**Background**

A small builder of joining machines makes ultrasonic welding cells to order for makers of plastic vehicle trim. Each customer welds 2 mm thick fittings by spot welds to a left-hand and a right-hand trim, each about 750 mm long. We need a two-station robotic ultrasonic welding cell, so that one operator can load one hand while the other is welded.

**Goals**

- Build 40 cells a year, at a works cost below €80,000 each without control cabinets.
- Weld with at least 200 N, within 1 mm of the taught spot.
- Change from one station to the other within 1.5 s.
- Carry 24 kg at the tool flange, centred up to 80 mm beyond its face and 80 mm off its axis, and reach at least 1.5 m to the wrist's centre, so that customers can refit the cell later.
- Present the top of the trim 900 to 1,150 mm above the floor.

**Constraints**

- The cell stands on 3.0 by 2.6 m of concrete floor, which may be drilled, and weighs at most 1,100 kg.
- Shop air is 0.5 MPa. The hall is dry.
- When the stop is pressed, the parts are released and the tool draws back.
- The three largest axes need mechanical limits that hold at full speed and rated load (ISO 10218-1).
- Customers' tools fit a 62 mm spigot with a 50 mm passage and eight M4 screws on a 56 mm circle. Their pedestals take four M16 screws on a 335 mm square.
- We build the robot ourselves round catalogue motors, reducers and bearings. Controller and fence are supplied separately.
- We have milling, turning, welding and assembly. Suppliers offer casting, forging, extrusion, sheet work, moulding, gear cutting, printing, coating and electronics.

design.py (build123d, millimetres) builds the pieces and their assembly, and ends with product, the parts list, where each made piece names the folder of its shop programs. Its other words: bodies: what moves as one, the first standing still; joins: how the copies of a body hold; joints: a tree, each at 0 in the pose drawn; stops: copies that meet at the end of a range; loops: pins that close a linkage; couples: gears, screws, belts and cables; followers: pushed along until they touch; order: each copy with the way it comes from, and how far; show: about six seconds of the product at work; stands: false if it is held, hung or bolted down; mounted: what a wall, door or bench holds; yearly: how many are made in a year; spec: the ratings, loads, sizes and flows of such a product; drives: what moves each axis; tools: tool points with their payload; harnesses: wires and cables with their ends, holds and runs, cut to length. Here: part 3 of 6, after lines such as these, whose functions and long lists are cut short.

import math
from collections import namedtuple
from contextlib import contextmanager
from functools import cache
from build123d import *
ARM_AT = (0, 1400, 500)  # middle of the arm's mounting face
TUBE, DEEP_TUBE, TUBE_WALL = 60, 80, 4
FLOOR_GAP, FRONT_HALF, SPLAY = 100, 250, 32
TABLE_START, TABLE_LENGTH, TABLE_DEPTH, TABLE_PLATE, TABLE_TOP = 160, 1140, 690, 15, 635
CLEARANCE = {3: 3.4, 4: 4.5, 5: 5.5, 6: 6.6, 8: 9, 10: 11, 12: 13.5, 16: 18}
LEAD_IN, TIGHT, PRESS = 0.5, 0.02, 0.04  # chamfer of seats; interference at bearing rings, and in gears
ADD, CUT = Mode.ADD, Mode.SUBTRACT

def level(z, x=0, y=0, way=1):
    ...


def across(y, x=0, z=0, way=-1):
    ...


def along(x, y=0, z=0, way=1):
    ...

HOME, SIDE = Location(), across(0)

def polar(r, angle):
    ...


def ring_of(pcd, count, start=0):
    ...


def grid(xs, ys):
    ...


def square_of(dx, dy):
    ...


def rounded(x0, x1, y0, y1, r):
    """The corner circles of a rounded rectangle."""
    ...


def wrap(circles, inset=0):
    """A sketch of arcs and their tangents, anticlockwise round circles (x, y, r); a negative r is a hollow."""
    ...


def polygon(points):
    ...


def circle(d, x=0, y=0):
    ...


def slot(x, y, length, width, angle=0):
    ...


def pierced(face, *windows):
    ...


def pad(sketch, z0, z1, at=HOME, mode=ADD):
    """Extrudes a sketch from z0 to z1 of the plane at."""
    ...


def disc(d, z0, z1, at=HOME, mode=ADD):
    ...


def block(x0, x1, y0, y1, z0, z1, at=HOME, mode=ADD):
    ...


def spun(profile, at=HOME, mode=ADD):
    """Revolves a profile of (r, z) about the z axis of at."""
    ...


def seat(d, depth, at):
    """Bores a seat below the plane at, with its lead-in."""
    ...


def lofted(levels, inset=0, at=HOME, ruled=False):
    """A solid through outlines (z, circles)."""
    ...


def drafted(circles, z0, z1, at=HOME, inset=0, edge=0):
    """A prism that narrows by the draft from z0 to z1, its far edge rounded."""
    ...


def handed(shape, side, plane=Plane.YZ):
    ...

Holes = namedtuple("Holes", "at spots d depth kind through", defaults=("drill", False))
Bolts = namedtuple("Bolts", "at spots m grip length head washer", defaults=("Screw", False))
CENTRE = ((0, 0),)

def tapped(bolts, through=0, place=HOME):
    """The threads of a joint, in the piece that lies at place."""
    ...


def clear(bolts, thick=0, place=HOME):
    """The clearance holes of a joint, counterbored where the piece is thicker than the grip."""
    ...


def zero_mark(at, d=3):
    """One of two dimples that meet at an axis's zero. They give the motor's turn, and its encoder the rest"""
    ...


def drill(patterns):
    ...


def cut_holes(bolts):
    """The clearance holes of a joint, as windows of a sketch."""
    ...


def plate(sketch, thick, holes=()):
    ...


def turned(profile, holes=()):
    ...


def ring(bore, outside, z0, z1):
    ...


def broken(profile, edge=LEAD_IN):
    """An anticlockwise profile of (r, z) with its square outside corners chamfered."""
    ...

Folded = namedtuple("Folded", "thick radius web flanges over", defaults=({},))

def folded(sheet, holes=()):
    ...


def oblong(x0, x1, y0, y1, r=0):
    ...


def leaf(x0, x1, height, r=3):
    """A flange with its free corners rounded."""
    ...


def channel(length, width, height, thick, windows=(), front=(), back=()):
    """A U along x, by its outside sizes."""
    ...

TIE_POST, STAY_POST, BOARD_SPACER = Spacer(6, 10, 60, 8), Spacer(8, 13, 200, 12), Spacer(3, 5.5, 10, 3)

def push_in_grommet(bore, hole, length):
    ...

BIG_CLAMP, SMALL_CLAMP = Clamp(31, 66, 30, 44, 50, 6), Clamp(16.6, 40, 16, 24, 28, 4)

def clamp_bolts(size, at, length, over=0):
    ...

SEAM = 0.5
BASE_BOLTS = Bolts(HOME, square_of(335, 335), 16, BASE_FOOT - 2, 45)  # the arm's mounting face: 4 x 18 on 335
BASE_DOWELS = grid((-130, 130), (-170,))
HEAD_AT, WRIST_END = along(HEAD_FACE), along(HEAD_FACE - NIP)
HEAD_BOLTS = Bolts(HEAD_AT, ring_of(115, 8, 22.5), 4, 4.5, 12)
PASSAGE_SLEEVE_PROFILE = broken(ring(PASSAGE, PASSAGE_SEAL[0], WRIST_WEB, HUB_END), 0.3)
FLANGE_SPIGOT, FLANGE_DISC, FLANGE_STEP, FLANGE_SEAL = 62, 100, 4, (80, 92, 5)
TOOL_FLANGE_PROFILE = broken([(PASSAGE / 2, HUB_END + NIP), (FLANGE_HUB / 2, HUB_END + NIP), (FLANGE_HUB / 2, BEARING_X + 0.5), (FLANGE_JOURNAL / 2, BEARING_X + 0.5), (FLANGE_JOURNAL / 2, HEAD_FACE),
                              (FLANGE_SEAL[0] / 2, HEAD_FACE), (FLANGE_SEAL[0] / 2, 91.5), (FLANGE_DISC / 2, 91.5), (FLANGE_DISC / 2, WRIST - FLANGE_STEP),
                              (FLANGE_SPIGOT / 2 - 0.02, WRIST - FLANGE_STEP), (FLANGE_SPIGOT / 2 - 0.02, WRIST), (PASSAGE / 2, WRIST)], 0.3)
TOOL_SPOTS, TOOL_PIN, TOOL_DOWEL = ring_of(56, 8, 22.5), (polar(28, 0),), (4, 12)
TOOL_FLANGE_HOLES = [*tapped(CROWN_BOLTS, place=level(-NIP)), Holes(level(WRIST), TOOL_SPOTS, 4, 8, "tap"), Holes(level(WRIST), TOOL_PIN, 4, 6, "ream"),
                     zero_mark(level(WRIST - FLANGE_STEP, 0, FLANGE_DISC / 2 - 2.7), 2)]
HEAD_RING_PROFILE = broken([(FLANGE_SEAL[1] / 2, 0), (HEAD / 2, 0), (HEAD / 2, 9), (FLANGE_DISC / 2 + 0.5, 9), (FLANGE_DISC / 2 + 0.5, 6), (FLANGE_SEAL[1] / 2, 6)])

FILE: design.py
HEAD_RING_HOLES = [*clear(HEAD_BOLTS, 9, HEAD_AT), zero_mark(level(9, 0, FLANGE_DISC / 2 + 4), 2)]


def make_passage_sleeve():
    return turned(PASSAGE_SLEEVE_PROFILE)


def make_tool_flange():
    return turned(TOOL_FLANGE_PROFILE, TOOL_FLANGE_HOLES)


def make_head_ring():
    return turned(HEAD_RING_PROFILE, HEAD_RING_HOLES)


# ================================================================ welding head: z along the horn, x toward the stack, y along the flange's axis
# The bracket lies with its side plate flat on the flange's adapter, so the whole head turns in front of the wrist.
# At 0.5 MPa the feed cylinder presses with 245 N and draws back with 205 N; slide and stack weigh 23 N.
# The throttled cooling air costs it under 1% of that in the arm's 6 mm hose.
BACK_X, BACK_THICK, BACK_Z0, BACK_Z1, HEAD_HALF, NECK_HALF, BRACKET_TOP = 40, 12, -112, 228, 42, 24, -46
ADAPTER, ADAPTER_BORE, ADAPTER_RECESS, ADAPTER_THICK = 92, 44, 3, 18
SIDE_THICK, GROMMET, GROMMET_BORE, GUSSET_THICK, RAIL_X = 16, 24, SMALL_CLAMP.bore, 8, BACK_X + BACK_THICK
RAIL_Z, RAIL_LENGTH, GUIDE_HEIGHT, CARRIAGE_Z, STROKE = 135, 180, 16, 143, 30  # miniature rail 15
SLIDE_X, SLIDE_THICK, SLIDE_Z0, SLIDE_HALF = RAIL_X + GUIDE_HEIGHT, 10, 8, 34
FEED_X, FEED_Z, FEED_LENGTH, BLOCK_THICK = RAIL_X + 23, -38, 69, 12
HOLDER_Z, HOLDER_LENGTH, HOLDER, HOLDER_BORE, NODE_RING, NODE_RING_HALF, NODE_SEAT = 240, 50, 68, 40, 54, 9, 22
BOOSTER_LENGTH, NODE_Z, HORN_LENGTH = 90.5, 42, 180.5
STACK_X, BOOSTER_Z = SLIDE_X + SLIDE_THICK + HOLDER / 2, HOLDER_Z + HOLDER_LENGTH - NODE_SEAT + NODE_RING_HALF - NODE_Z

ADAPTER_FACE, SIDE_AT, GUSSET_AT = across(-HEAD_HALF, way=1), across(SIDE_THICK - HEAD_HALF), across(HEAD_HALF)
BACK_AT, SLIDE_AT = along(BACK_X), along(SLIDE_X)
FEED_AT, PUSH_AT, HOLDER_AT = level(FEED_Z, FEED_X), level(SLIDE_Z0 - BLOCK_THICK, FEED_X), level(HOLDER_Z, STACK_X)
TOOL_BOLTS = Bolts(HOME, TOOL_SPOTS, 4, 10, 16)
ADAPTER_BOLTS, ADAPTER_PINS = Bolts(ADAPTER_FACE, ring_of(72, 4, 45), 5, 10, 20), ring_of(72, 2, 90)
SIDE_BOLTS = Bolts(BACK_AT, grid((SIDE_THICK / 2 - HEAD_HALF,), (-10, 50, 110, 170)), 5, 6, 16)
GUSSET_BOLTS = Bolts(BACK_AT, grid((HEAD_HALF - GUSSET_THICK / 2,), (-4, 92, 196)), 4, BACK_THICK, 20)
BRACKET_POSTS = ((-34, -4), (-32, 64))  # two standoffs tie the gusset to the side plate
POST_BOLTS = Bolts(across(HEAD_HALF - GUSSET_THICK, way=1), tuple((x, -z) for x, z in BRACKET_POSTS), 6, GUSSET_THICK, 14, "Button screw")
RAIL_BOLTS = Bolts(along(RAIL_X, 0, RAIL_Z), grid((0,), range(-80, 81, 40)), 3, 5.5, 12)
CARRIAGE_BOLTS = Bolts(along(SLIDE_X, 0, CARRIAGE_Z), square_of(25, 25), 3, 6.5, 10)
BRACKET_BOLTS = Bolts(along(RAIL_X, 0, FEED_Z + BLOCK_THICK / 2, -1), grid((-5.5, 5.5), (0,)), 5, 6, 16)
FEED_BOLTS = Bolts(FEED_AT, square_of(26, 26), 5, BLOCK_THICK, 20)
ROD_BOLTS = Bolts(PUSH_AT, CENTRE, 6, 5.5, 16)
PUSH_BOLTS = Bolts(level(SLIDE_Z0, SLIDE_X + SLIDE_THICK / 2, way=-1), grid((0,), (-28, 28)), 4, BLOCK_THICK, 20)
HOLDER_BOLTS = Bolts(along(SLIDE_X + SLIDE_THICK, 0, HOLDER_Z + HOLDER_LENGTH / 2, -1), square_of(52, 32), 5, 4.5, 16)
PINCH_BOLTS = Bolts(across(-1, STACK_X + 50, HOLDER_Z + HOLDER_LENGTH / 2, 1), grid((0,), (-13, 13)), 6, 19, 30)
# Two like half collars grip the converter's housing 135 behind the node ring, so the stack is held in two planes.
CONVERTER, COLLAR_Z, COLLAR_WIDTH, COLLAR_HALF, COLLAR_GAP, COLLAR_EAR = 50, BOOSTER_Z + NODE_Z - 135, 16, 36, 1, 13
COLLAR_AT = level(COLLAR_Z - COLLAR_WIDTH / 2, STACK_X)
COLLAR_BOLTS = Bolts(along(SLIDE_X + SLIDE_THICK, 0, COLLAR_Z), grid((-29.5, 29.5), (0,)), 4, HOLDER / 2 + COLLAR_EAR, 55)
TOOL_POST, TOOL_EARTH = (along(RAIL_X, y, -32) for y in (-32, 32))
NECK_CLAMP = across(-NECK_HALF, BACK_X + BACK_THICK / 2, -88) * Rot(0, 0, -90)
NECK_CLAMP_BOLTS = clamp_bolts(SMALL_CLAMP, NECK_CLAMP, 30)

TOOL_ADAPTER_PROFILE = broken([(ADAPTER_BORE / 2, 0), (FLANGE_SPIGOT / 2, 0), (FLANGE_SPIGOT / 2, -ADAPTER_RECESS), (ADAPTER / 2, -ADAPTER_RECESS), (ADAPTER / 2, ADAPTER_THICK), (ADAPTER_BORE / 2, ADAPTER_THICK)])
TOOL_ADAPTER_HOLES = [*clear(TOOL_BOLTS, ADAPTER_THICK), Holes(level(0, way=-1), TOOL_PIN, 4, 7, "ream"), *tapped(ADAPTER_BOLTS._replace(at=level(ADAPTER_THICK))),
                      Holes(level(ADAPTER_THICK), ADAPTER_PINS, 4, 6, "ream")]
BRACKET_NOSE = [(BACK_X, 214, 0), (14, 206, 8), (-32, 64, 10)]
SIDE_PLAN = pierced(wrap([(BACK_X, BRACKET_TOP, 0), *BRACKET_NOSE, (-26, BRACKET_TOP + 16, 16)]), circle(GROMMET))
SIDE_PLATE_HOLES = [*clear(ADAPTER_BOLTS, SIDE_THICK, SIDE_AT), Holes(level(SIDE_THICK), ADAPTER_PINS, 4, SIDE_THICK, "ream", True), *tapped(SIDE_BOLTS, place=SIDE_AT),
                    Holes(level(0, way=-1), POST_BOLTS.spots, TIE_POST.m, TIE_POST.stud + 2, "tap")]
NECK = [(NECK_HALF - 5, BACK_Z0 + 5, 5), (NECK_HALF + 10, BRACKET_TOP - 14, -10), (HEAD_HALF - 5, BRACKET_TOP + 1, 5), (HEAD_HALF - 5, BACK_Z1 - 5, 5)]
BACK_PLAN = wrap(NECK + [(-y, z, r) for y, z, r in NECK[::-1]])
BACK_PLATE_HOLES = [*(h for bolts in (SIDE_BOLTS, GUSSET_BOLTS, BRACKET_BOLTS) for h in clear(bolts, BACK_THICK, BACK_AT)), *tapped(RAIL_BOLTS, BACK_THICK, BACK_AT),
                    *tapped(NECK_CLAMP_BOLTS, place=BACK_AT), *(Holes(BACK_AT.inverse() * at, CENTRE, 6, BACK_THICK, "tap", True) for at in (TOOL_POST, TOOL_EARTH))]
GUSSET = pierced(wrap([(BACK_X, -14, 0), *BRACKET_NOSE, (-36, -38, 6)]),
                 wrap([(-23, -10, 5), (21, 8, 5), (21, 72, 5), (-23, 48, 5)]), wrap([(-16, 86, 4), (22, 106, 4), (22, 180, 4), (14, 180, 4)]))
GUSSET_HOLES = [*tapped(GUSSET_BOLTS, place=GUSSET_AT), *clear(POST_BOLTS, place=GUSSET_AT)]
FEED_BRACKET_PLAN = wrap([(RAIL_X - FEED_X, -20, 0), (16, -16, 4), (16, 16, 4), (RAIL_X - FEED_X, 20, 0)])
FEED_BRACKET_HOLES = [*clear(FEED_BOLTS, place=FEED_AT), Holes(level(BLOCK_THICK), CENTRE, 12, BLOCK_THICK, "drill", True), *tapped(BRACKET_BOLTS, place=FEED_AT)]
PUSH_PLAN = oblong(-9, 8, -SLIDE_HALF, SLIDE_HALF, 2)
PUSH_BLOCK_HOLES = [*clear(PUSH_BOLTS, place=PUSH_AT), *clear(ROD_BOLTS, BLOCK_THICK, PUSH_AT)]
SLIDE_PLAN = oblong(-SLIDE_HALF, SLIDE_HALF, SLIDE_Z0, HOLDER_Z + HOLDER_LENGTH, 1)
SLIDE_PLATE_HOLES = [*clear(CARRIAGE_BOLTS, SLIDE_THICK, SLIDE_AT), *clear(HOLDER_BOLTS, SLIDE_THICK, SLIDE_AT), *tapped(PUSH_BOLTS, place=SLIDE_AT), *tapped(COLLAR_BOLTS, SLIDE_THICK, SLIDE_AT)]
HOLDER_EAR, HOLDER_SLIT = 62, 2
HOLDER_PLAN = wrap([(-31, -31, 3), (31, -31, 3), (43, -27, -9), (HOLDER_EAR - 3, -15, 3), (HOLDER_EAR - 3, 15, 3), (43, 27, -9), (31, 31, 3), (-31, 31, 3)])
STACK_HOLDER_HOLES = [*tapped(HOLDER_BOLTS, place=HOLDER_AT), clear(PINCH_BOLTS, place=HOLDER_AT)[0]._replace(depth=17), *tapped(PINCH_BOLTS, 17, HOLDER_AT)]
COLLAR_PLAN = (oblong(COLLAR_GAP / 2, HOLDER / 2, -COLLAR_HALF, COLLAR_HALF, 1.5) - circle(CONVERTER)).face()
COLLAR_HOLES = clear(COLLAR_BOLTS._replace(at=along(0, 0, COLLAR_WIDTH / 2), grip=COLLAR_EAR), HOLDER / 2)


def make_tool_adapter():
    return turned(TOOL_ADAPTER_PROFILE, TOOL_ADAPTER_HOLES)


def make_side_plate():
    return plate(SIDE_PLAN, SIDE_THICK, SIDE_PLATE_HOLES)


def make_grommet():
    bore, neck, lip, top = GROMMET_BORE / 2, GROMMET / 2, GROMMET / 2 + 2, SIDE_THICK
    return turned(broken([(bore, -3), (lip, -3), (lip, 0), (neck, 0), (neck, top), (lip, top), (lip, top + 3), (bore, top + 3)]))


def make_back_plate():
    return plate(BACK_PLAN, BACK_THICK, BACK_PLATE_HOLES)


def make_gusset():
    return plate(GUSSET, GUSSET_THICK, GUSSET_HOLES)


def make_feed_bracket():
    return plate(FEED_BRACKET_PLAN, BLOCK_THICK, FEED_BRACKET_HOLES)


def make_push_block():
    return plate(PUSH_PLAN, BLOCK_THICK, PUSH_BLOCK_HOLES)


def make_slide_plate():
    return plate(SLIDE_PLAN, SLIDE_THICK, SLIDE_PLATE_HOLES)


def make_stack_holder():
    with BuildPart() as holder:
        extrude(HOLDER_PLAN, HOLDER_LENGTH, dir=(0, 0, 1))
        seat(NODE_RING, NODE_SEAT, level(HOLDER_LENGTH))  # its floor places the horn's tip and takes the welding force
        disc(HOLDER_BORE, 0, HOLDER_LENGTH, mode=CUT)
        block(0, HOLDER_EAR, -HOLDER_SLIT / 2, HOLDER_SLIT / 2, 0, HOLDER_LENGTH, mode=CUT)
        drill(STACK_HOLDER_HOLES)
    return holder.part

def make_converter_collar():
    return plate(COLLAR_PLAN, COLLAR_WIDTH, COLLAR_HOLES)


def rail_section(play=0):
    half = [(7.5 + play, 0), (7.5 + play, 5.5), (6.3 + play, 7), (7.5 + play, 8.5), (7.5 + play, 10 + play)]
    return polygon(half + [(-x, y) for x, y in half[::-1]])


def make_guide_rail():
    with BuildPart() as rail:
        pad(rail_section(), -RAIL_LENGTH / 2, RAIL_LENGTH / 2, SIDE)
        drill(clear(RAIL_BOLTS._replace(at=HOME), 10))
    return rail.part


CARRIAGE_THREADS = [Holes(level(GUIDE_HEIGHT), CARRIAGE_BOLTS.spots, 3, 4.5, "tap")]


def make_guide_carriage():
    with BuildPart() as carriage:
        block(-16, 16, -29, 29, 4, GUIDE_HEIGHT)
        pad(rail_section(0.03), -30, 30, SIDE, CUT)
        drill(CARRIAGE_THREADS)
    return carriage.part


# Compact air cylinders: the front face lies on z = 0 and the rod points to +z.
AirCylinder = namedtuple("AirCylinder", "bore side length stroke rod")
FEED_CYLINDER, CLAMP_CYLINDER = AirCylinder(25, 39.5, FEED_LENGTH, STROKE, 10), AirCylinder(20, 36, 50, 20, 10)
PISTON, CYLINDER_END = 12, 12
FEED_THREADS = tapped(FEED_BOLTS, place=FEED_AT)


def air_cylinder(size, holes):
    half = size.side / 2
    with BuildPart() as body:
        pad(oblong(-half, half, -half, half, 4), -size.length, 0)
        for turn in (0, 180):
            block(-2.5, 2.5, half - 3, half, -size.length, 0, Rot(0, 0, turn), CUT)  # T-slots for the sensors
            block(-3.2, 3.2, half - 3, half - 1, -size.length, 0, Rot(0, 0, turn), CUT)
        disc(size.bore, -CYLINDER_END - size.stroke - PISTON, -CYLINDER_END, mode=CUT)
        disc(size.rod + 0.06, -CYLINDER_END, 0, mode=CUT)
        drill(holes)
    return body.part


FEED_REACH, ROD_THREAD = SLIDE_Z0 - BLOCK_THICK - FEED_Z, tapped(ROD_BOLTS, place=FEED_AT)


def make_feed_cylinder():
    return air_cylinder(FEED_CYLINDER, FEED_THREADS)


SENSOR_AT, SENSOR_LENGTH = level(-FEED_LENGTH + 8, 0, -FEED_CYLINDER.side / 2), 50
SENSOR_THREAD = Holes(across(-4, 0, 6), CENTRE, 3, 6.8, "tap", True)  # its set screw bears on the slot's floor and jacks its foot against the lips


def make_feed_sensor():
    with BuildPart() as sensor:
        block(-2.5, 2.5, -4, 1, 0, SENSOR_LENGTH)
        block(-3.1, 3.1, 1, 2.8, 0, SENSOR_LENGTH)
        drill([SENSOR_THREAD])
    return sensor.part


def make_feed_rod():
    z, r, rod = -CYLINDER_END - STROKE, FEED_CYLINDER.bore / 2 - 0.03, FEED_CYLINDER.rod / 2
    return turned([(0, z - PISTON), (r, z - PISTON), (r, z), (rod, z), (rod, FEED_REACH), (0, FEED_REACH)], ROD_THREAD)


# The 30 kHz stack. The aluminium booster is half a wave long and gains 2.4; the titanium horn is a whole wave and gains 1.9.
# Both ring at 30.0 kHz as turned, and are trimmed on test. The converter's 15 microns, peak to peak, become 68.
# A thin flange at the booster's node lies between two O-rings in the node ring, and the converter's housing hangs on its own node
CONVERTER_LENGTH, STUD = 155, 10
# The spot welding tip for 2 mm sheet is cut in the horn: a pilot pierces the upper sheet, and the melt rises into a ring groove round it
HORN_TIP, PILOT, PILOT_LENGTH, RELIEF = 7, 3, 3, 1.5
RELIEF_R = (PILOT + RELIEF) / 2 + 0.05
STACK_JOINT, SPANNER, SPANNER_LENGTH = 20, 17, 8
BOOSTER_R, NODE_R, NODE_HALF, NODE_CORD, NODE_GLAND, NODE_GAP, NODE_CAP = 16, 19.5, 1.5, 3, 4.4, 0.5, 46
NODE_Z0, NODE_Z1 = NODE_Z - NODE_HALF, NODE_Z + NODE_HALF
BOOSTER_PROFILE = broken([(0, 0), (BOOSTER_R, 0), (BOOSTER_R, NODE_Z0), (NODE_R, NODE_Z0), (NODE_R, NODE_Z1), (BOOSTER_R, NODE_Z1), (BOOSTER_R, NODE_Z + 6), (STACK_JOINT / 2, NODE_Z + 14),
                          (STACK_JOINT / 2, BOOSTER_LENGTH), (0, BOOSTER_LENGTH)])
GLAND_CONE = [(r + NODE_GAP, NODE_HALF + NODE_GLAND + BOOSTER_R - r - NODE_GAP) for r in (BOOSTER_R, NODE_R)]  # at 45 degrees
CAP_SEAT = GLAND_CONE[1][1]
NODE_RING_PROFILE = broken([(BOOSTER_R + NODE_GAP, -NODE_RING_HALF), (NODE_RING / 2, -NODE_RING_HALF), (NODE_RING / 2, NODE_RING_HALF), (NODE_CAP / 2, NODE_RING_HALF), (NODE_CAP / 2, CAP_SEAT),
                            GLAND_CONE[1], *((r, -z) for r, z in GLAND_CONE[::-1])], 0.3)
NODE_CAP_PROFILE = broken([*GLAND_CONE, (NODE_CAP / 2 + 0.03, CAP_SEAT), (NODE_CAP / 2 + 0.03, NODE_RING_HALF), (BOOSTER_R + NODE_GAP, NODE_RING_HALF)], 0.3)
HORN_PROFILE = [(0, 0), (STACK_JOINT / 2, 0), (STACK_JOINT / 2, 16), (12, 32), (12, 74), (7, 107), (HORN_TIP / 2, HORN_LENGTH),
                *((r, HORN_LENGTH + z) for r, z in ((PILOT / 2, 0), (PILOT / 2, PILOT_LENGTH - 1), (PILOT / 2 - 1, PILOT_LENGTH), (0, PILOT_LENGTH)))]
HORN_HOLES = [Holes(level(0, way=-1), CENTRE, 8, STUD + 2, "tap")]
BOOSTER_HOLES = HORN_HOLES + [Holes(level(BOOSTER_LENGTH), CENTRE, 8, STUD + 2, "tap")]


def make_converter():
    return turned(broken([(0, -CONVERTER_LENGTH), (19, -CONVERTER_LENGTH), (19, -105), (CONVERTER / 2, -105), (CONVERTER / 2, -8), (15, -8), (15, 0), (4, 0), (4, STUD), (0, STUD)], 1))


def resonator(profile, holes, flats_z):
    with BuildPart() as piece:
        spun(profile)
        for turn in (0, 180):
            block(-STACK_JOINT, STACK_JOINT, SPANNER / 2, STACK_JOINT, flats_z, flats_z + SPANNER_LENGTH, Rot(0, 0, turn), CUT)
        drill(holes)
    return piece.part


def make_booster():
    return resonator(BOOSTER_PROFILE, BOOSTER_HOLES, BOOSTER_LENGTH - SPANNER_LENGTH)


def make_node_ring():
    return turned(NODE_RING_PROFILE)


def make_node_cap():
    return turned(NODE_CAP_PROFILE)


def make_horn():
    with BuildPart() as horn:
        add(resonator(HORN_PROFILE, HORN_HOLES, 0))
        revolve(SIDE * circle(RELIEF, RELIEF_R, HORN_LENGTH), Axis.Z, mode=CUT)
    return horn.part


# ================================================================ welded frame, in the cell's frame
FLOOR_TOP = FLOOR_GAP + TUBE
BEARER_TOP = TABLE_TOP - TABLE_PLATE
LEG_TOP = BEARER_TOP - DEEP_TUBE
SPINE_X, TIE_Y, SIDE_Y = 200, (660, 1210, 1590), 1290
REAR_Y, REAR_CROSS_Y = 2300, (1850, 2150)
STAND_PLATE, STAND_SIZE, END_CAP = 28, (520, 480), 3  # the plate is faced from 30 after welding
BEARER_U = (30, 455, 735, TABLE_LENGTH - 30)
DIAGONAL_U = TABLE_LENGTH / 2
TABLE = {1: Pos(FRONT_HALF, 0) * Rot(0, 0, SPLAY) * Pos(TABLE_START, 0), -1: Pos(-FRONT_HALF, 0) * Rot(0, 0, -SPLAY) * Pos(-TABLE_START, 0)}


def on_table(side, u, v, z):
    """u runs from a table's inner end along its front edge, v from that edge to the back; side 1 is the right."""
    return TABLE[side] * Pos(side * u, v, z)


# The cross rails run under the middle of the rear outer legs. The rear legs stand askew on their rails, so a pad shuts and carries each
CROSS_Y = round(on_table(1, BEARER_U[-1], TABLE_DEPTH - TUBE / 2, 0).position.Y)
LEG_PAD, LEG_PAD_PLAN = 8, oblong(-37, 37, -37, 37, 8)


# The floor tubes of the right half lie on lines (a point, a heading) and end on the lines of their cuts.
def shifted(line, left):
    (x, y), heading = line
    dx, dy = polar(left, heading + 90)
    return (x + dx, y + dy), heading


def crossing(a, b):
    (p, u), (q, v) = ((Vector(*point), Vector(*polar(1, heading))) for point, heading in (a, b))
    return p + u * ((q - p).cross(v).Z / u.cross(v).Z)


Tube = namedtuple("Tube", "length height start end at", defaults=(TUBE, 0, 0, None))


def floor_tube(line, first, last):
    a, b = crossing(line, first), crossing(line, last)
    start, end = (round((180 - cut[1] + line[1]) % 180 - 90, 1) for cut in (first, last))
    return Tube((b - a).length, TUBE, start, end, (a.X, a.Y, line[1]))


OUTER_CORNER = tuple(on_table(1, TABLE_LENGTH, 0, 0).position)[:2]
EDGES = [((0, 0), 0), ((FRONT_HALF, 0), SPLAY), (OUTER_CORNER, 90), ((OUTER_CORNER[0], SIDE_Y), 90 + SPLAY), ((0, REAR_Y), 180)]
MITRES = [(tuple(crossing(a, b))[:2], (a[1] + b[1]) / 2 + 90) for a, b in zip(EDGES, EDGES[1:])]
MITRES = [((-MITRES[0][0][0], 0), 180 - MITRES[0][1]), *MITRES, ((-MITRES[-1][0][0], REAR_Y), 180 - MITRES[-1][1])]
INSIDE = [shifted(edge, TUBE) for edge in EDGES]
SPINE_LINE, CROSS_LINE = ((SPINE_X, 0), 90), ((0, CROSS_Y), 0)
SPINE_OUTSIDE = shifted(SPINE_LINE, -TUBE / 2)
TUBES = {name: floor_tube(shifted(EDGES[k], TUBE / 2), *MITRES[k:k + 2]) for k, name in enumerate(("Front rail", "Side rail", "End rail", "Quarter rail", "Rear rail"))} | {
    "Spine": floor_tube(SPINE_LINE, INSIDE[0], INSIDE[4]),
    "Cross rail": floor_tube(CROSS_LINE, SPINE_OUTSIDE, INSIDE[2]),
    "Diagonal": floor_tube((tuple(on_table(1, DIAGONAL_U, 0, 0).position)[:2], 90 + SPLAY), INSIDE[1], shifted(CROSS_LINE, -TUBE / 2)),
    "Long rear brace": floor_tube(((0, REAR_CROSS_Y[0]), 0), SPINE_OUTSIDE, INSIDE[3]),
    "Short rear brace": floor_tube(((0, REAR_CROSS_Y[1]), 0), SPINE_OUTSIDE, INSIDE[3]),
    "Tie": Tube(2 * SPINE_X - TUBE),
    "Table leg": Tube(LEG_TOP - FLOOR_TOP),
    "Rear table leg": Tube(LEG_TOP - FLOOR_TOP - LEG_PAD),
    "Stand leg": Tube(ARM_AT[2] - STAND_PLATE - FLOOR_TOP),
    "Upper rail": Tube(TABLE_LENGTH - 2 * TUBE, DEEP_TUBE),
    "Bearer": Tube(TABLE_DEPTH - 2 * END_CAP, DEEP_TUBE)}
LEFT_HAND = {"End rail": "Left end rail", "Long rear brace": "Left rear brace"}  # these lie turned over, so their foot's hole is in the other wall
TUBES |= {left: TUBES[right] for right, left in LEFT_HAND.items()}
TUBE_CORNER = 6
PLATE_V = (19, TABLE_DEPTH - 19)
BEARER_HOLES = [Holes(level(DEEP_TUBE / 2), grid([v - END_CAP for v in PLATE_V], (0,)), CLEARANCE[6], TUBE_WALL, "drill", True)]
# The feet on the middle line and to the right of it
FOOT_UNDER = {"Front rail": (0, TUBE / 2), "Tie": (0, TIE_Y[0]), "Rear rail": (0, REAR_Y - TUBE / 2),
              "End rail": (OUTER_CORNER[0] - TUBE / 2, 960), "Cross rail": (500, CROSS_Y), "Long rear brace": (300, REAR_CROSS_Y[0])}
FEET = [(name, side, side * x, y) for name, (x, y) in FOOT_UNDER.items() for side in (1, -1) if x or side > 0]
# A bolt-down foot stands under each leg of the arm's stand. Two M12 floor anchors of the site hold each: a stop pulls it with 5.5 kN
ANCHORED = [("Spine", side, side * SPINE_X, y) for y in TIE_Y[1:] for side in (1, -1)]


def vent(name):
    """Each tube is shut by its welds, so it has a vent; over a foot this lets the stud in"""
    size, right = TUBES[name], {left: right for right, left in LEFT_HAND.items()}.get(name, name)
    if name == "Spine":
        return [Holes(level(-size.height / 2, way=-1), grid([y - size.at[1] for y in TIE_Y[1:]], (0,)), CLEARANCE[16], TUBE_WALL, "drill", True)]
    way, x, d = -1 if right == name else 1, 90, 4
    if right in FOOT_UNDER:
        x, d = math.dist(size.at[:2], FOOT_UNDER[right]) if size.at else size.length / 2, CLEARANCE[16]
    return [Holes(level(way * size.height / 2, x, way=way), CENTRE, d, TUBE_WALL, "drill", True)]


def tube(name, holes=()):
    size = TUBES[name]
    section = rounded(-TUBE / 2, TUBE / 2, -size.height / 2, size.height / 2, TUBE_CORNER)
    start, end = (TUBE * math.tan(math.radians(mitre)) for mitre in (size.start, size.end))
    with BuildPart() as piece:
        pad(pierced(wrap(section), wrap(section, TUBE_WALL)), -TUBE, size.length + TUBE, along(0))
        pad(polygon([(-start, -TUBE), (size.length - end, -TUBE), (size.length + end, TUBE), (start, TUBE)]), -DEEP_TUBE, DEEP_TUBE, mode=Mode.INTERSECT)
        drill([*vent(name), *holes])
    return piece.part


def make_front_rail():
    return tube("Front rail")


def make_side_rail():
    return tube("Side rail")


def make_end_rail():
    return tube("End rail")


def make_quarter_rail():
    return tube("Quarter rail")


def make_rear_rail():
    return tube("Rear rail")


def make_spine():
    return tube("Spine")


def make_cross_rail():
    return tube("Cross rail")


def make_diagonal():
    return tube("Diagonal")


def make_long_rear_brace():
    return tube("Long rear brace")


def make_short_rear_brace():
    return tube("Short rear brace")


def make_tie():
    return tube("Tie")


def make_table_leg():
    return tube("Table leg")


def make_rear_table_leg():
    return tube("Rear table leg")


def make_stand_leg():
    return tube("Stand leg")


def make_upper_rail():
    return tube("Upper rail")


def make_bearer():
    return tube("Bearer", BEARER_HOLES)


def make_left_end_rail():
    return tube("Left end rail")


def make_left_rear_brace():
    return tube("Left rear brace")


END_CAP_PLAN = oblong(-TUBE / 2, TUBE / 2, -DEEP_TUBE / 2, DEEP_TUBE / 2, TUBE_CORNER)
FOOT_PAD, FOOT_PAD_PLAN = 20, oblong(-35, 35, -27, 27, 4)
FOOT_PAD_HOLES = [Holes(level(FOOT_PAD), CENTRE, 16, FOOT_PAD, "tap", True)]
FOOT_NECK, FOOT_STUD, ANCHOR_X = 43, 80, 65  # a foot levels by 20 each way
TAB, TAB_PLAN = 10, leaf(-20, 20, 36, 6)  # welded tabs take the screws of table plates, trunking, panels and housing
TAB_HOLES = [Holes(level(TAB), ((0, 20),), 6, TAB, "tap", True)]
STAND_PLAN = oblong(-STAND_SIZE[1] / 2, STAND_SIZE[1] / 2, -STAND_SIZE[0] / 2, STAND_SIZE[0] / 2, 15)
STAND_PLATE_HOLES = [*tapped(BASE_BOLTS, STAND_PLATE, level(-STAND_PLATE)), Holes(level(STAND_PLATE), BASE_DOWELS, 12, STAND_PLATE, "ream", True)]


def make_end_cap():
    return plate(END_CAP_PLAN, END_CAP)


def make_foot_pad():
    return plate(FOOT_PAD_PLAN, FOOT_PAD, FOOT_PAD_HOLES)


def make_leg_pad():
    return plate(LEG_PAD_PLAN, LEG_PAD)


def make_mounting_tab():
    return plate(TAB_PLAN, TAB, TAB_HOLES)


def make_stand_plate():
    return plate(STAND_PLAN, STAND_PLATE, STAND_PLATE_HOLES)


def make_levelling_foot():
    with BuildPart() as foot:
        revolve(SIDE * wrap([(0, 6, 0), (42, 6, 0), (24, 11, 18), (12, 33, 0), (12, FOOT_NECK, 0), (0, FOOT_NECK, 0)]), Axis.Z)
        disc(16, FOOT_NECK, FOOT_NECK + FOOT_STUD)
    return foot.part


def make_anchor_foot():
    with BuildPart() as foot:
        pad(pierced(wrap([(-ANCHOR_X, 0, 17), (0, -8, 32), (ANCHOR_X, 0, 17), (0, 8, 32)]), *[circle(14, x) for x in (-ANCHOR_X, ANCHOR_X)]), 0, 12)
        spun([(0, 12), (30, 12), (12, 30), (12, FOOT_NECK), (8, FOOT_NECK), (8, FOOT_NECK + FOOT_STUD), (0, FOOT_NECK + FOOT_STUD)])
    return foot.part


def make_foot_sole():
    return turned(broken(ring(0, 80, 0, 6), 1.5))


# ================================================================ trunking and services under the tables
TRUNK, TRUNK_HEIGHT, TRUNK_SHEET = 120, 80, 1.2
MAIN_TRUNK_AT, MAIN_TRUNK_LENGTH = Pos(0, 545, FLOOR_TOP), 1430
BRANCH_TRUNK_AT, BRANCH_TRUNK_LENGTH = Pos(405, 1045, FLOOR_TOP) * Rot(0, 0, 90), 870
TAB_REACH = TUBE / 2 + 20
EARTH_AT = Pos(TAB_REACH - SPINE_X, 2150, FLOOR_TOP)  # its tab is left bare of paint
MAIN_TRUNK_BOLTS = Bolts(HOME, grid((-SPINE_X - TAB_REACH, SPINE_X + TAB_REACH), (0,)), 6, TRUNK_SHEET, 10, "Button screw")
BRANCH_TRUNK_BOLTS = Bolts(HOME, grid((CROSS_Y - 1045 + TAB_REACH,), (-30, 30)), 6, TRUNK_SHEET, 10, "Button screw")
COUPLER_HOLES = [slot(MAIN_TRUNK_LENGTH / 2 - x, 36, 16, 7, 90) for x in (20, 46, 72)] + [circle(6, MAIN_TRUNK_LENGTH / 2 - 100, 36), circle(8, MAIN_TRUNK_LENGTH / 2 - 126, 52)]
TRUNK_OUTLET, OUTLET_X, OUTLET_Z = 16, -305, 25  # for the air link, in the rear wall
MAIN_TRUNK = channel(MAIN_TRUNK_LENGTH, TRUNK, TRUNK_HEIGHT, TRUNK_SHEET, cut_holes(MAIN_TRUNK_BOLTS), COUPLER_HOLES,
                     [oblong(360, 450, 10, 60, 8), circle(TRUNK_OUTLET, OUTLET_X, OUTLET_Z - 2 * TRUNK_SHEET)])
TRUNK_OUTLET_AT = MAIN_TRUNK_AT * across(TRUNK / 2, OUTLET_X, OUTLET_Z, 1)
BRANCH_TRUNK = channel(BRANCH_TRUNK_LENGTH, TRUNK, TRUNK_HEIGHT, TRUNK_SHEET, cut_holes(BRANCH_TRUNK_BOLTS))
TRUNK_TIES = {name: [at * Pos(x, 0, TRUNK_SHEET) * Rot(0, 0, 90) for x in xs] for name, at, xs in (("Branch", BRANCH_TRUNK_AT, (400, -330)), ("Main", MAIN_TRUNK_AT, (280, -200)))}
LID_LIP = 14
MAIN_LID, BRANCH_LID = (channel(length, TRUNK + 4 * TRUNK_SHEET, LID_LIP, TRUNK_SHEET) for length in (MAIN_TRUNK_LENGTH, BRANCH_TRUNK_LENGTH))
LID_AT = level(TRUNK_HEIGHT + TRUNK_SHEET, way=-1)


def make_main_trunk():
    return folded(MAIN_TRUNK)


def make_trunk_grommet():
    return push_in_grommet(8, TRUNK_OUTLET, 5)


def make_branch_trunk():
    return folded(BRANCH_TRUNK)


def make_main_lid():
    return folded(MAIN_LID)


def make_branch_lid():
    return folded(BRANCH_LID)


# Each panel carries a valve bank and a terminal box, and a slotted duct on its upturned tail. Sizes are the right one's.
VALVE_PANEL_X, VALVE_PANEL_Y, VALVE_PANEL_THICK, PANEL_RADIUS = 790, CROSS_Y - TAB_REACH, 5, 8
VALVE_PANEL_BOLTS = Bolts(HOME, grid((-90, 90), (0,)), 6, VALVE_PANEL_THICK, 12, "Button screw")
DUCT, DUCT_LENGTH, RISER_LENGTH, TAIL_X, TAIL_Y = 40, 384, 264, 290, (-36, 8)
DUCT_AT = level(VALVE_PANEL_THICK, -80, 50)
RISER_AT = {side: along(side * (TAIL_X + PANEL_RADIUS), sum(TAIL_Y) / 2, 16 + RISER_LENGTH / 2, -side) * Rot(0, 0, -90 * side) for side in (1, -1)}
BANK_AT = {1: level(VALVE_PANEL_THICK, 178, -52), -1: level(VALVE_PANEL_THICK, 20, -52)}
TERMINALS_AT = {1: level(VALVE_PANEL_THICK, 70, 130) * Rot(0, 0, 180), -1: level(VALVE_PANEL_THICK, -165, -52)}
BANK_BOLTS, JUNCTION_BOLTS = Bolts(HOME, grid((-55, 55), (0,)), 4, 20, 25), Bolts(HOME, grid((-25, 25), (0,)), 4, 45, 50)
DUCT_BOLTS = Bolts(HOME, grid((-108, 108), (0,)), 4, 1.5, 6, "Button screw")
PANEL_FRONT = [(250, -88, 8), (276, TAIL_Y[0] - 6, -6), *((TAIL_X, y, 0) for y in TAIL_Y), (240, 2, 6), (215, 6, -10), (134, 6, -10)]
PANEL_PLAN = {1: [(115, -88, 8), *PANEL_FRONT, (116, 158, 8), (22, 158, 8), (-4, 84, -10), (-270, 66, 8), (-270, 28, 8), (-100, -8, 8), (60, -26, -10)],
              -1: [(-100, -88, 8), *PANEL_FRONT, (116, 52, 8), (-100, 52, 8)]}
VALVE_PANELS = {side: Folded(VALVE_PANEL_THICK, PANEL_RADIUS, pierced(wrap([(side * x, y, r) for x, y, r in plan[::side]]), *cut_holes(VALVE_PANEL_BOLTS)),
                             [(90 - 90 * side, TAIL_X, leaf(*sorted(-side * y for y in TAIL_Y), RISER_LENGTH))]) for side, plan in PANEL_PLAN.items()}
PANEL_GEAR = {side: [("Short duct", RISER_AT[side], DUCT_BOLTS), ("Valve bank", BANK_AT[side], BANK_BOLTS), ("Junction box", TERMINALS_AT[side], JUNCTION_BOLTS)] for side in (1, -1)}
PANEL_GEAR[1].append(("Slotted duct", DUCT_AT, DUCT_BOLTS))
VALVE_PANEL_HOLES = {side: [h for _, at, bolts in gear for h in tapped(bolts._replace(at=at), VALVE_PANEL_THICK)] for side, gear in PANEL_GEAR.items()}
VALVE_PANEL_AT = {side: Pos(side * VALVE_PANEL_X, VALVE_PANEL_Y, FLOOR_TOP) for side in (1, -1)}
BANK_PORTS, BANK_HEIGHT = (-30, 0, 30), 75
BANK_INLET, G_EIGHTH, G_EIGHTH_PITCH = along(62, -15, 10), 9.73, 0.907  # port G1/8
PORT_STUD, SHUT_OFF_LENGTH, FITTING_LENGTH = [(2.5, -6), (G_EIGHTH / 2, -6), (G_EIGHTH / 2, 0)], 45, 22


def make_right_valve_panel():
    return folded(VALVE_PANELS[1], VALVE_PANEL_HOLES[1])


def make_left_valve_panel():
    return folded(VALVE_PANELS[-1], VALVE_PANEL_HOLES[-1])


def make_valve_bank():
    with BuildPart() as bank:
        pad(oblong(-62, 62, -35, 35, 3), 0, BANK_BOLTS.grip)
        for x in BANK_PORTS:
            pad(oblong(x - 13, x + 13, -32, 35, 2), BANK_BOLTS.grip, BANK_HEIGHT)
            pad(oblong(x - 11, x + 11, 28, 62, 4), 32, 58, SIDE)  # the coil and its nut
            disc(14, 58, 64, across(0, x, 42))
        drill([*clear(BANK_BOLTS), Holes(BANK_INLET, CENTRE, G_EIGHTH, 8)])
    return bank.part


def make_shut_off_valve():
    return turned(broken([*PORT_STUD, (7, 0), (7, 12), (9.5, 12), (9.5, 30), (7, 30), (7, SHUT_OFF_LENGTH), (2.5, SHUT_OFF_LENGTH)]))


def make_hose_fitting():
    return turned(broken([*PORT_STUD, (8.5, 0), (8.5, FITTING_LENGTH), (2.5, FITTING_LENGTH)]))


def make_slotted_duct(length):
    with BuildPart() as duct:
        block(-length / 2, length / 2, -DUCT / 2, DUCT / 2, 0, DUCT)
        block(-length / 2, length / 2, 2 - DUCT / 2, DUCT / 2 - 2, DUCT_BOLTS.grip, DUCT, mode=CUT)
        with Locations((0, 0, 25)):
            with GridLocations(12, 1, length // 12 - 1, 1):
                Box(5, 42, 30, mode=CUT)
        drill(clear(DUCT_BOLTS))
    return duct.part


GENERATOR_AT = Pos(0, ARM_AT[1], FLOOR_TOP)
GENERATOR_BOLTS = Bolts(HOME, square_of(2 * (SPINE_X - TAB_REACH), 200), 6, 2, 10, "Button screw")


def make_generator():
    with BuildPart() as generator:
        block(-162, 162, -130, 130, 0, GENERATOR_BOLTS.grip)
        pad(oblong(-138, 138, -200, 200, 6), GENERATOR_BOLTS.grip, 220)
        with Locations(across(-200, 0, 60)):
            with GridLocations(1, 14, 1, 5):
                Box(210, 5, 4, mode=CUT)
        drill(clear(GENERATOR_BOLTS))
    return generator.part


# The air unit looks to the front, on a plate that is welded square to the left table's inner bearer. Its air flows from left to right.
REGULATOR_AT, REGULATOR_PLATE_THICK = on_table(-1, 0, 310, 566) * SIDE, 6
AIR_UNIT_AT, REGULATOR_X, COUPLING_X, BLOCK_X, MODULE_DEPTH, COUPLING = level(REGULATOR_PLATE_THICK), 41, 82, 130, 56, 10
REGULATOR_BOLTS = Bolts(AIR_UNIT_AT, grid((COUPLING_X,), (-39, 39)), 5, 2.5, 8, "Button screw")
REGULATOR_PLAN = wrap([(0, -46, 0), (95, -41, 5), (95, 41, 5), (0, 46, 0)])
REGULATOR_PLATE_HOLES = tapped(REGULATOR_BOLTS, REGULATOR_PLATE_THICK)
GAUGE_PORT, AIR_INLET, AIR_OUTLET = (level(MODULE_DEPTH, x, y) for x, y in ((REGULATOR_X, 0), (REGULATOR_X - 24, -28), (BLOCK_X - 8, -28)))
ELBOW_RISE_Z, ELBOW_LEG = 16, 26


def make_regulator_plate():
    return plate(REGULATOR_PLAN, REGULATOR_PLATE_THICK, REGULATOR_PLATE_HOLES)


def air_module(x, ports):
    """A die-cast body with the seam of its bonnet, and a fluted knob on top."""
    half, top = abs(x - COUPLING_X) - COUPLING / 2, across(0, x, MODULE_DEPTH / 2, 1)
    plan = rounded(-half, half, -MODULE_DEPTH / 2, MODULE_DEPTH / 2, 4)
    pad(wrap(plan), -42, 38, top)
    pad(pierced(wrap(plan, -1), wrap(plan, 2 * SEAM)), 26, 27.5, top, CUT)
    spun(broken(ring(0, 34, 36, 52), 2), top)
    for spot in ring_of(37, 12):
        disc(6, 41, 52, top * Pos(*spot), CUT)
    drill([Holes(at, CENTRE, G_EIGHTH, 8) for at in ports])
    return top


def make_air_regulator():
    with BuildPart() as regulator:
        axis = air_module(REGULATOR_X, (GAUGE_PORT, AIR_INLET))
        spun([(0, -100), (4, -100), (4, -90), (11, -88), (18, -76), (21, -48), (23, -48), (23, -42), (0, -42)], axis)  # the filter's bowl and drain
    return regulator.part


def make_air_block():
    with BuildPart() as module:
        air_module(BLOCK_X, (AIR_OUTLET,))
        pad(oblong(BLOCK_X - 32, BLOCK_X + 32, -10, 20, 3), MODULE_DEPTH - 1.5, MODULE_DEPTH, mode=CUT)
    return module.part


def make_air_coupling():
    x0, x1 = COUPLING_X - COUPLING / 2, COUPLING_X + COUPLING / 2
    with BuildPart() as coupling:
        block(x0, x1, -45, 45, 0, REGULATOR_BOLTS.grip)
        pad(leaf(-32, 32, MODULE_DEPTH + 4, 6), x0, x1, along(0))
        drill(clear(REGULATOR_BOLTS._replace(at=HOME)))
    return coupling.part


def make_air_gauge():
    with BuildPart() as gauge:
        spun(broken([(0, -6), *PORT_STUD[1:], (22, 0), (22, 12), (24, 12), (24, 18), (19, 18), (19, 15), (0, 15)]))
        with BuildSketch(Plane.XY.offset(15)):
            with PolarLocations(15.5, 11, -45, 297):
                Rectangle(4, 0.8)
        extrude(amount=-0.3, mode=CUT)
        pad(wrap([(0, 0, 2), (0, 12, 0.4)]), 15, 16)
    return gauge.part


def make_elbow_fitting():
    with BuildPart() as fitting:
        spun(broken([(0, -6), *PORT_STUD[1:], (9.5, 0), (9.5, ELBOW_RISE_Z + 10), (0, ELBOW_RISE_Z + 10)], 1))
        disc(17, 0, ELBOW_LEG, across(0, 0, ELBOW_RISE_Z, 1))
        disc(5, -6, ELBOW_RISE_Z + 4, mode=CUT)
        disc(4.5, 0, ELBOW_LEG, across(0, 0, ELBOW_RISE_Z, 1), CUT)
    return fitting.part


# ================================================================ rounded housing behind the right table
HOUSING_AT = Pos(755, sum(REAR_CROSS_Y) / 2, FLOOR_TOP)
PLINTH_HEIGHT, TRAY_HEIGHT, HOOD_R, HOOD_DEPTH, HOUSING_SHEET, PLINTH_SHEET = 340, 66, 255, 200, 2, 3
PLINTH_BOLTS = Bolts(HOME, grid((-200, -40), (-100, 100)), 6, PLINTH_SHEET, 10, "Button screw")
PLINTH_WEB, PLINTH_Y = PLINTH_HEIGHT + TRAY_HEIGHT - HOUSING_SHEET, 80
PLINTH_SLOTS = [circle(CLEARANCE[6], way * x, 100 - PLINTH_Y - 2 * PLINTH_SHEET) for x, _ in PLINTH_BOLTS.spots[::2] for way in (1, -1)]
PLINTH = channel(480, PLINTH_WEB, 40, PLINTH_SHEET, front=PLINTH_SLOTS)
TRAY_HALF, TRAY_SLOPE, TRAY_WALL = (305, 126), 18, TRAY_HEIGHT - 2 * HOUSING_SHEET  # its ends slope inward
TRAY_FOOT = TRAY_HALF[0] - 4 - round(TRAY_WALL * math.tan(math.radians(TRAY_SLOPE)))
TRAY_SIDE = wrap([(1 - TRAY_HALF[0], 0, 0), (TRAY_HALF[0] - 1, 0, 0), (TRAY_FOOT, TRAY_WALL - 3, 3), (-TRAY_FOOT, TRAY_WALL - 3, 3)])
TRAY = Folded(HOUSING_SHEET, HOUSING_SHEET, oblong(-TRAY_HALF[0], TRAY_HALF[0], -TRAY_HALF[1], TRAY_HALF[1]),
              [*((side, TRAY_HALF[1], TRAY_SIDE) for side in (90, 270)), *((side, TRAY_HALF[0], leaf(1 - TRAY_HALF[1], TRAY_HALF[1] - 1, TRAY_WALL + 2)) for side in (0, 180))],
              {0: TRAY_SLOPE, 180: TRAY_SLOPE})
# The hood covers the receiver that steadies the welding air. Its rear cheek is screwed to two tabs, and the two ports stand out through it
RECEIVER, RECEIVER_LENGTH, RECEIVER_Z, RECEIVER_BOSS, RECEIVER_PORT_X, RECEIVER_PORT = 140, 380, 85, 110, 60, 20
RECEIVER_FOOT, RECEIVER_BOLTS = 8, Bolts(level(0, way=-1), square_of(200, 124), 6, HOUSING_SHEET, 10, "Button screw")
TRAY_HOLES = [Holes(level(HOUSING_SHEET), RECEIVER_BOLTS.spots, CLEARANCE[6], HOUSING_SHEET, "drill", True)]
RECEIVER_PORTS = [across(RECEIVER_BOSS, way * RECEIVER_PORT_X, RECEIVER_Z, 1) for way in (1, -1)]
HOOD_HATCH_AT = Rot(0, 0, 180) * across(HOUSING_SHEET - HOOD_DEPTH / 2)
HOOD_HATCH_BOLTS = Bolts(HOOD_HATCH_AT, grid((-220, 220), (20,)), 6, HOUSING_SHEET, 10, "Button screw")


def half_round(r):
    return Face(Wire([Edge.make_three_point_arc((r, 0), (0, r), (-r, 0)), Edge.make_line((-r, 0), (r, 0))]))


HOOD_CHEEK = pierced(half_round(HOOD_R), *[circle(14, x, 70) for x in (-195, 195)])
HOOD_HATCH = pierced(half_round(HOOD_R - 1), *cut_holes(HOOD_HATCH_BOLTS), *[circle(RECEIVER_PORT + 4, way * RECEIVER_PORT_X, RECEIVER_Z) for way in (1, -1)])


def make_hood_hatch():
    return plate(HOOD_HATCH, HOUSING_SHEET)


def make_air_receiver():
    r, half, axis = RECEIVER / 2, RECEIVER_LENGTH / 2, along(0, 0, RECEIVER_Z) * Rot(0, 0, 90)
    with BuildPart() as receiver:
        for at in RECEIVER_PORTS:
            disc(RECEIVER_PORT, -50, 0, at)
        for x, y in RECEIVER_BOLTS.spots[1::2]:
            pad(oblong(x - 15, x + 15, -y - 10, y + 10, 4), 0, RECEIVER_FOOT)
            block(x - 2, x + 2, -50, 50, 0, RECEIVER_Z)
        for wall, mode in ((0, ADD), (2, CUT)):
            section = wrap([(0, wall - half, 0), (r - 45, 45 - half, 45 - wall), (r - 45, half - 45, 45 - wall), (0, half - wall, 0)])
            revolve(axis * SIDE * section, Axis(axis.position, (1, 0, 0)), mode=mode)
        drill([*tapped(RECEIVER_BOLTS, RECEIVER_FOOT), *(Holes(at, CENTRE, 5, 50) for at in RECEIVER_PORTS)])
    return receiver.part


def make_housing_plinth():
    return folded(PLINTH)


def make_housing_tray():
    return folded(TRAY, TRAY_HOLES)


def make_hood_cheek():
    return plate(HOOD_CHEEK, HOUSING_SHEET)


def make_hood():
    with BuildPart() as hood:
        revolve(oblong(-HOOD_R - HOUSING_SHEET, -HOOD_R, -HOOD_DEPTH / 2, HOOD_DEPTH / 2), Axis.Y, 180)
    return hood.part


# ================================================================ fixtures, drawn for the right table: x = u, y = v, z from the plate
# With the fingers up, the part drops straight onto the nest and its tabs onto the locators.
# The fingers rock down on the tabs, and the pusher holds the part's inner end against the nest.
SOLE, DECK_TOP, NOSE_TOP, NOSE_U, FIXTURE_WALL = 22, 130, 85, 232, 12
FIXTURE_PLAN = [(235, 88, 20), (1054, 86, 18), (1054, 334, 18), (132, 334, 18), (116, 224, 18), (128, 170, -22)]
FIXTURE_RIBS, FIXTURE_TOE, FIXTURE_PANEL = (256, 873), rounded(300, 700, 28, 80, 10), rounded(280, 694, 65, 84, 6)
NOSE_BAY = [(229, 110, 15), (229, 319, 15), (146, 319, 15), (140, 236, 15)]
FIXTURE_BAYS = [*((rounded(u, u + 255, 86, 334, 20), DECK_TOP) for u in (258, 528, 798)), (NOSE_BAY, NOSE_TOP),
                *((rounded(u + 14, u + 52, 54, 125, 12), DECK_TOP - 2) for u in FIXTURE_RIBS)]  # hollow underneath
NOSE_CURVE = [(0, 200), (40, 207), (80, 232), (106, 275)]  # height over the nose's seat, and v of the lobe's front
FIXTURE_BOLTS = Bolts(HOME, ((400, 46), (640, 46), (400, 374), (900, 374)), 10, SOLE - 10, 25)
NEST_BOLTS = Bolts(level(DECK_TOP), ((680, 140), (970, 140), (970, 290)), 8, 56, 70)
NOSE_BOLTS = Bolts(level(NOSE_TOP), ((144, 308),), 8, 96, 110)
NEST_DOWELS, SOLE_DOWELS, LIFTING_EYE = ((640, 140), (970, 215)), ((345, 46), (940, 374)), ((180, 290),)
# Each pair is a round dowel and a diamond pin, which lets the pitch be off by 0.15. The sole, which is taken off, has hardened bushes
FIXTURE_PIN, DIAMOND_PLAY, DIAMOND_LAND, PIN_BUSH = (12, 24), 0.05, 2.5, (12.03, 18, 12)
PIN_SHANKS, PIN_ROOM = (FIXTURE_PIN[0], 10), FIXTURE_PIN[1] / 2 + 0.5  # the diamond pin stands on its shoulder, and the blind hole over it keeps it in
SILL_TOP, CLAMP_SEAT, NEST_RIBS = 197, 200, (645, 682, 719)
CLAMP_U, CLAMP_V, LOCATOR_STEP = (575, 835), 140, -62
STRIP, STRIP_THICK = (-96, 56), 10  # a steel strip under each clamp and its locator block
HOSE_HOLES = grid([u + 42 for u in CLAMP_U], (CLAMP_V + 22,))
CLAMP_BOLTS = Bolts(HOME, ((-12.5, -12.5), (12.5, 12.5), (-12.5, 12.5), (12.5, -12.5)), 4, STRIP_THICK + 40, 60)
LOCATOR_BOLTS = Bolts(HOME, grid((-18, 18), (0,)), 6, STRIP_THICK + 30, 50)
FIXTURE_BASE_HOLES = [*clear(FIXTURE_BOLTS, SOLE), *tapped(NEST_BOLTS, 16), Holes(level(DECK_TOP), HOSE_HOLES, 14, 16, "drill", True),
                      *(Holes(level(DECK_TOP), (spot,), d, 16, "ream", True) for spot, d in zip(NEST_DOWELS, PIN_SHANKS)),
                      Holes(level(NOSE_TOP), LIFTING_EYE + NOSE_BOLTS.spots, 8, 16, "tap", True), Holes(level(0, way=-1), tuple((u, -v) for u, v in SOLE_DOWELS), PIN_BUSH[1], PIN_ROOM, "ream")]
NOSE_HOLES = clear(NOSE_BOLTS, NOSE_CURVE[-1][0])
NEST_HOLES = [*clear(NEST_BOLTS, CLAMP_SEAT - DECK_TOP), Holes(level(DECK_TOP, way=-1), tuple((u, -v) for u, v in NEST_DOWELS), FIXTURE_PIN[0], PIN_ROOM, "ream"),
              Holes(level(CLAMP_SEAT), HOSE_HOLES, 10, CLAMP_SEAT - DECK_TOP, "drill", True),
              *(h for u in CLAMP_U for h in tapped(CLAMP_BOLTS._replace(at=level(CLAMP_SEAT, u, CLAMP_V))) + tapped(LOCATOR_BOLTS._replace(at=level(CLAMP_SEAT, u + LOCATOR_STEP, CLAMP_V))))]
# The crest's walls sweep out in a hollow curve into the sill, and meet in two sharp ridges at the nose.
# z, u of the front ridge, the front, u and v of the nose's ridge, the outer end and the back
SILL = [(NOSE_TOP - 4, 222, 69, 146, 198, 1040, 349), (DECK_TOP, 227, 76, 165, 212, 1039, 347), (165, 233, 96, 180, 222, 1038, 344), (SILL_TOP, 238, 113, 192, 230, 1037, 340)]
CREST = [(*SILL[-1][:5], 942, SILL[-1][-1], 452, 184), (218, 241, 123, 198, 234, 933, 337, 446, 194), (245, 244, 131, 203, 237, 927, 333, 442, 201), (300, 249, 139, 211, 240, 920, 326, 435, 208),
         (370, 258, 150, 224, 244, 908, 314, 423, 220), (400, 272, 164, 240, 250, 894, 302, 412, 231)]
RIDGE, BAY_CORNER = 6, 22
CREST_MILLED = CREST[2][0]  # above this the crest locates the part and is the anvil, and is milled true to the seats; below it the part hangs clear


def nest_section(ridge, front, nose, nose_v, outer, back, step=0, bay=0, r=RIDGE):
    middle = [(step - r, front + r, r), (step + 14 + BAY_CORNER, bay - BAY_CORNER, -BAY_CORNER), (outer - r, bay + r, r)] if bay else [(outer - r, front + r, r)]
    return [(ridge + r / 2, front + r, r), *middle, (outer - r, back - r, r), (nose + r, back - r, r), (nose + r, nose_v, r)]

@cache
def fixture_skin():
    with BuildPart() as skin:
        add(drafted(FIXTURE_PLAN, 0, DECK_TOP + 3))
        for u in FIXTURE_RIBS:
            add(drafted(rounded(u, u + 66, 40, 100, 10), 0, DECK_TOP + 3))
        add(drafted(FIXTURE_PANEL, 0, DECK_TOP + 3))  # the front wall steps out over the toe
        add(drafted(rounded(40, NOSE_U - 3, 0, 420, 10), DECK_TOP + 4, NOSE_TOP + 3), mode=CUT)
        add(drafted(FIXTURE_PLAN, 0, SOLE - 2, inset=-12, edge=3))
        for foot in (FIXTURE_TOE, rounded(340, 960, 330, 392, 10), rounded(1040, 1112, 44, 130, 10)):
            add(drafted(foot, 0, SOLE, edge=3))
        add(lofted([(0, rounded(88, 121, 194, 300, 5))] + [(NOSE_TOP + z, rounded(91 + z / 30, 112 - z / 30, v, 296 - z / 30, 5)) for z, v in NOSE_CURVE]))
        for bay, top in FIXTURE_BAYS:
            add(drafted(bay, 0, top - 16, edge=6), mode=CUT)
    return skin.part


@cache
def fixture_base():
    with BuildPart() as base:
        add(fixture_skin())
        block(NOSE_U, TABLE_LENGTH, 0, TABLE_DEPTH, DECK_TOP, DECK_TOP + 10, mode=CUT)
        block(113, NOSE_U, 0, TABLE_DEPTH, NOSE_TOP, DECK_TOP + 10, mode=CUT)
        drill(FIXTURE_BASE_HOLES)
    return base.part


def make_right_fixture_base():
    return handed(fixture_base(), 1)


def make_left_fixture_base():
    return handed(fixture_base(), -1)


@cache
def crest(stock=0):
    """The stock of the casting runs out toward CREST_MILLED."""
    shares = [(z > CREST_MILLED) + 0.1 * (z == CREST_MILLED) for z, *_ in CREST]
    return lofted([(z + stock * (z == CREST[-1][0]), [(u, v, r + share * stock) for u, v, r in nest_section(*row)]) for share, (z, *row) in zip(shares, CREST)])


@cache
def nest_skin(stock=0):
    with BuildPart() as skin:
        add(crest(stock))
        add(lofted([(z, nest_section(*row)) for z, *row in SILL]))
        add(lofted([(NOSE_TOP + z - 4 * (z == 0), rounded(115 + z / 12, 236 - z / 20, v, 346 - z / 20, 14)) for z, v in NOSE_CURVE]))
        add(drafted(rounded(1005, 1069, 69, 300, 8), DECK_TOP - 4, 215, edge=3))
        for u in NEST_RIBS:
            add(lofted([(SILL_TOP - 4, rounded(u - 9, u + 9, 152, 206, 3)), (SILL_TOP + 40, rounded(u - 7, u + 7, 190, 204, 3))], ruled=True))
        for u in CLAMP_U:
            add(drafted(rounded(u + STRIP[0] - 2, u + STRIP[1], CLAMP_V - 24, CLAMP_V + 24, 6), SILL_TOP - 6, CLAMP_SEAT + 2))
    return skin.part


@cache
def nest_room():
    """The hollow underneath"""
    with BuildPart() as room:
        add(lofted([(z - 14 * (k in (0, len(SILL) - 1)), nest_section(*row, r=BAY_CORNER)) for k, (z, *row) in enumerate(SILL)], FIXTURE_WALL + 1))
        add(lofted([(z - 20 * (k == 0) + 12 * (z == CREST[-2][0]), nest_section(*row, r=BAY_CORNER)) for k, (z, *row) in enumerate(CREST[:-1])], FIXTURE_WALL + 3))
        for u, v in NEST_BOLTS.spots + NEST_DOWELS:
            disc(30, DECK_TOP - 4, 190, Pos(u, v), CUT)
    return room.part


@cache
def nest():
    with BuildPart() as piece:
        add(nest_skin())
        add(nest_room(), mode=CUT)
        block(0, TABLE_LENGTH, 0, TABLE_DEPTH, 0, NOSE_TOP, mode=CUT)
        block(NOSE_U - 1, TABLE_LENGTH, 0, TABLE_DEPTH, 0, DECK_TOP, mode=CUT)
        for u in CLAMP_U:
            block(u + STRIP[0] - 4, u + STRIP[1] + 2, CLAMP_V - 26, CLAMP_V + 26, CLAMP_SEAT, CLAMP_SEAT + 3, mode=CUT)
        drill(NEST_HOLES + NOSE_HOLES)
    return piece.part


def make_right_nest():
    return handed(nest(), 1)


def make_left_nest():
    return handed(nest(), -1)


def make_diamond_pin(d, length, middle, shank_d=0):
    """Its shank is middle long, and its two lands look along y."""
    r, shank, land, waist = (d - DIAMOND_PLAY) / 2, ((shank_d or d) + TIGHT) / 2, DIAMOND_LAND / 2, 0.35 * d
    with BuildPart() as pin:
        spun([(0, middle), (r, middle), (r, length - 2), (r - 1, length), (0, length)])
        pad(polygon([(land, -r), (waist, 0), (land, r), (-land, r), (-waist, 0), (-land, -r)]), middle, length, mode=Mode.INTERSECT)
        spun([(0, 0), (shank - LEAD_IN, 0), (shank, LEAD_IN), (shank, middle), (0, middle)])
    return pin.part


def make_pin_bush():
    return turned(broken(ring(*PIN_BUSH[:2], 0, PIN_BUSH[2])))


LOCATOR_PLAN, LOCATOR_HEIGHT = oblong(-30, 30, -20, 20, 3), 50
LOCATOR_HOLES = clear(LOCATOR_BOLTS._replace(grip=LOCATOR_BOLTS.grip - STRIP_THICK), LOCATOR_HEIGHT)
STRIP_PLAN = wrap([(STRIP[0] + 3, -20, 3), (STRIP[1] - 3, -20, 3), (STRIP[1] - 3, -10, 3), (20, 19, 3), (STRIP[0] + 3, 19, 3)])
STRIP_HOLES = [Holes(level(STRIP_THICK, x), bolts.spots, CLEARANCE[bolts.m], STRIP_THICK, "drill", True) for x, bolts in ((0, CLAMP_BOLTS), (LOCATOR_STEP, LOCATOR_BOLTS))]
# A lever clamp, from its cylinder's top face: the finger rocks in the cylinder's fork, and a pin of the rod runs in the slot of its tail.
# Shut, its nose stands 1.5 over the block and presses a 2 mm tab with 50 N; open, it stands upright beside the block.
PIVOT_X, PIVOT_Z, CLAMP_PIN, FINGER_THICK, FINGER_PLAY, CLAMP_FORK, NOSE_GAP = -13, 23, (4, 10), 5, 0.3, 16, 1.5
ROD_PIN_Z = PIVOT_Z + CLAMP_CYLINDER.stroke / 2
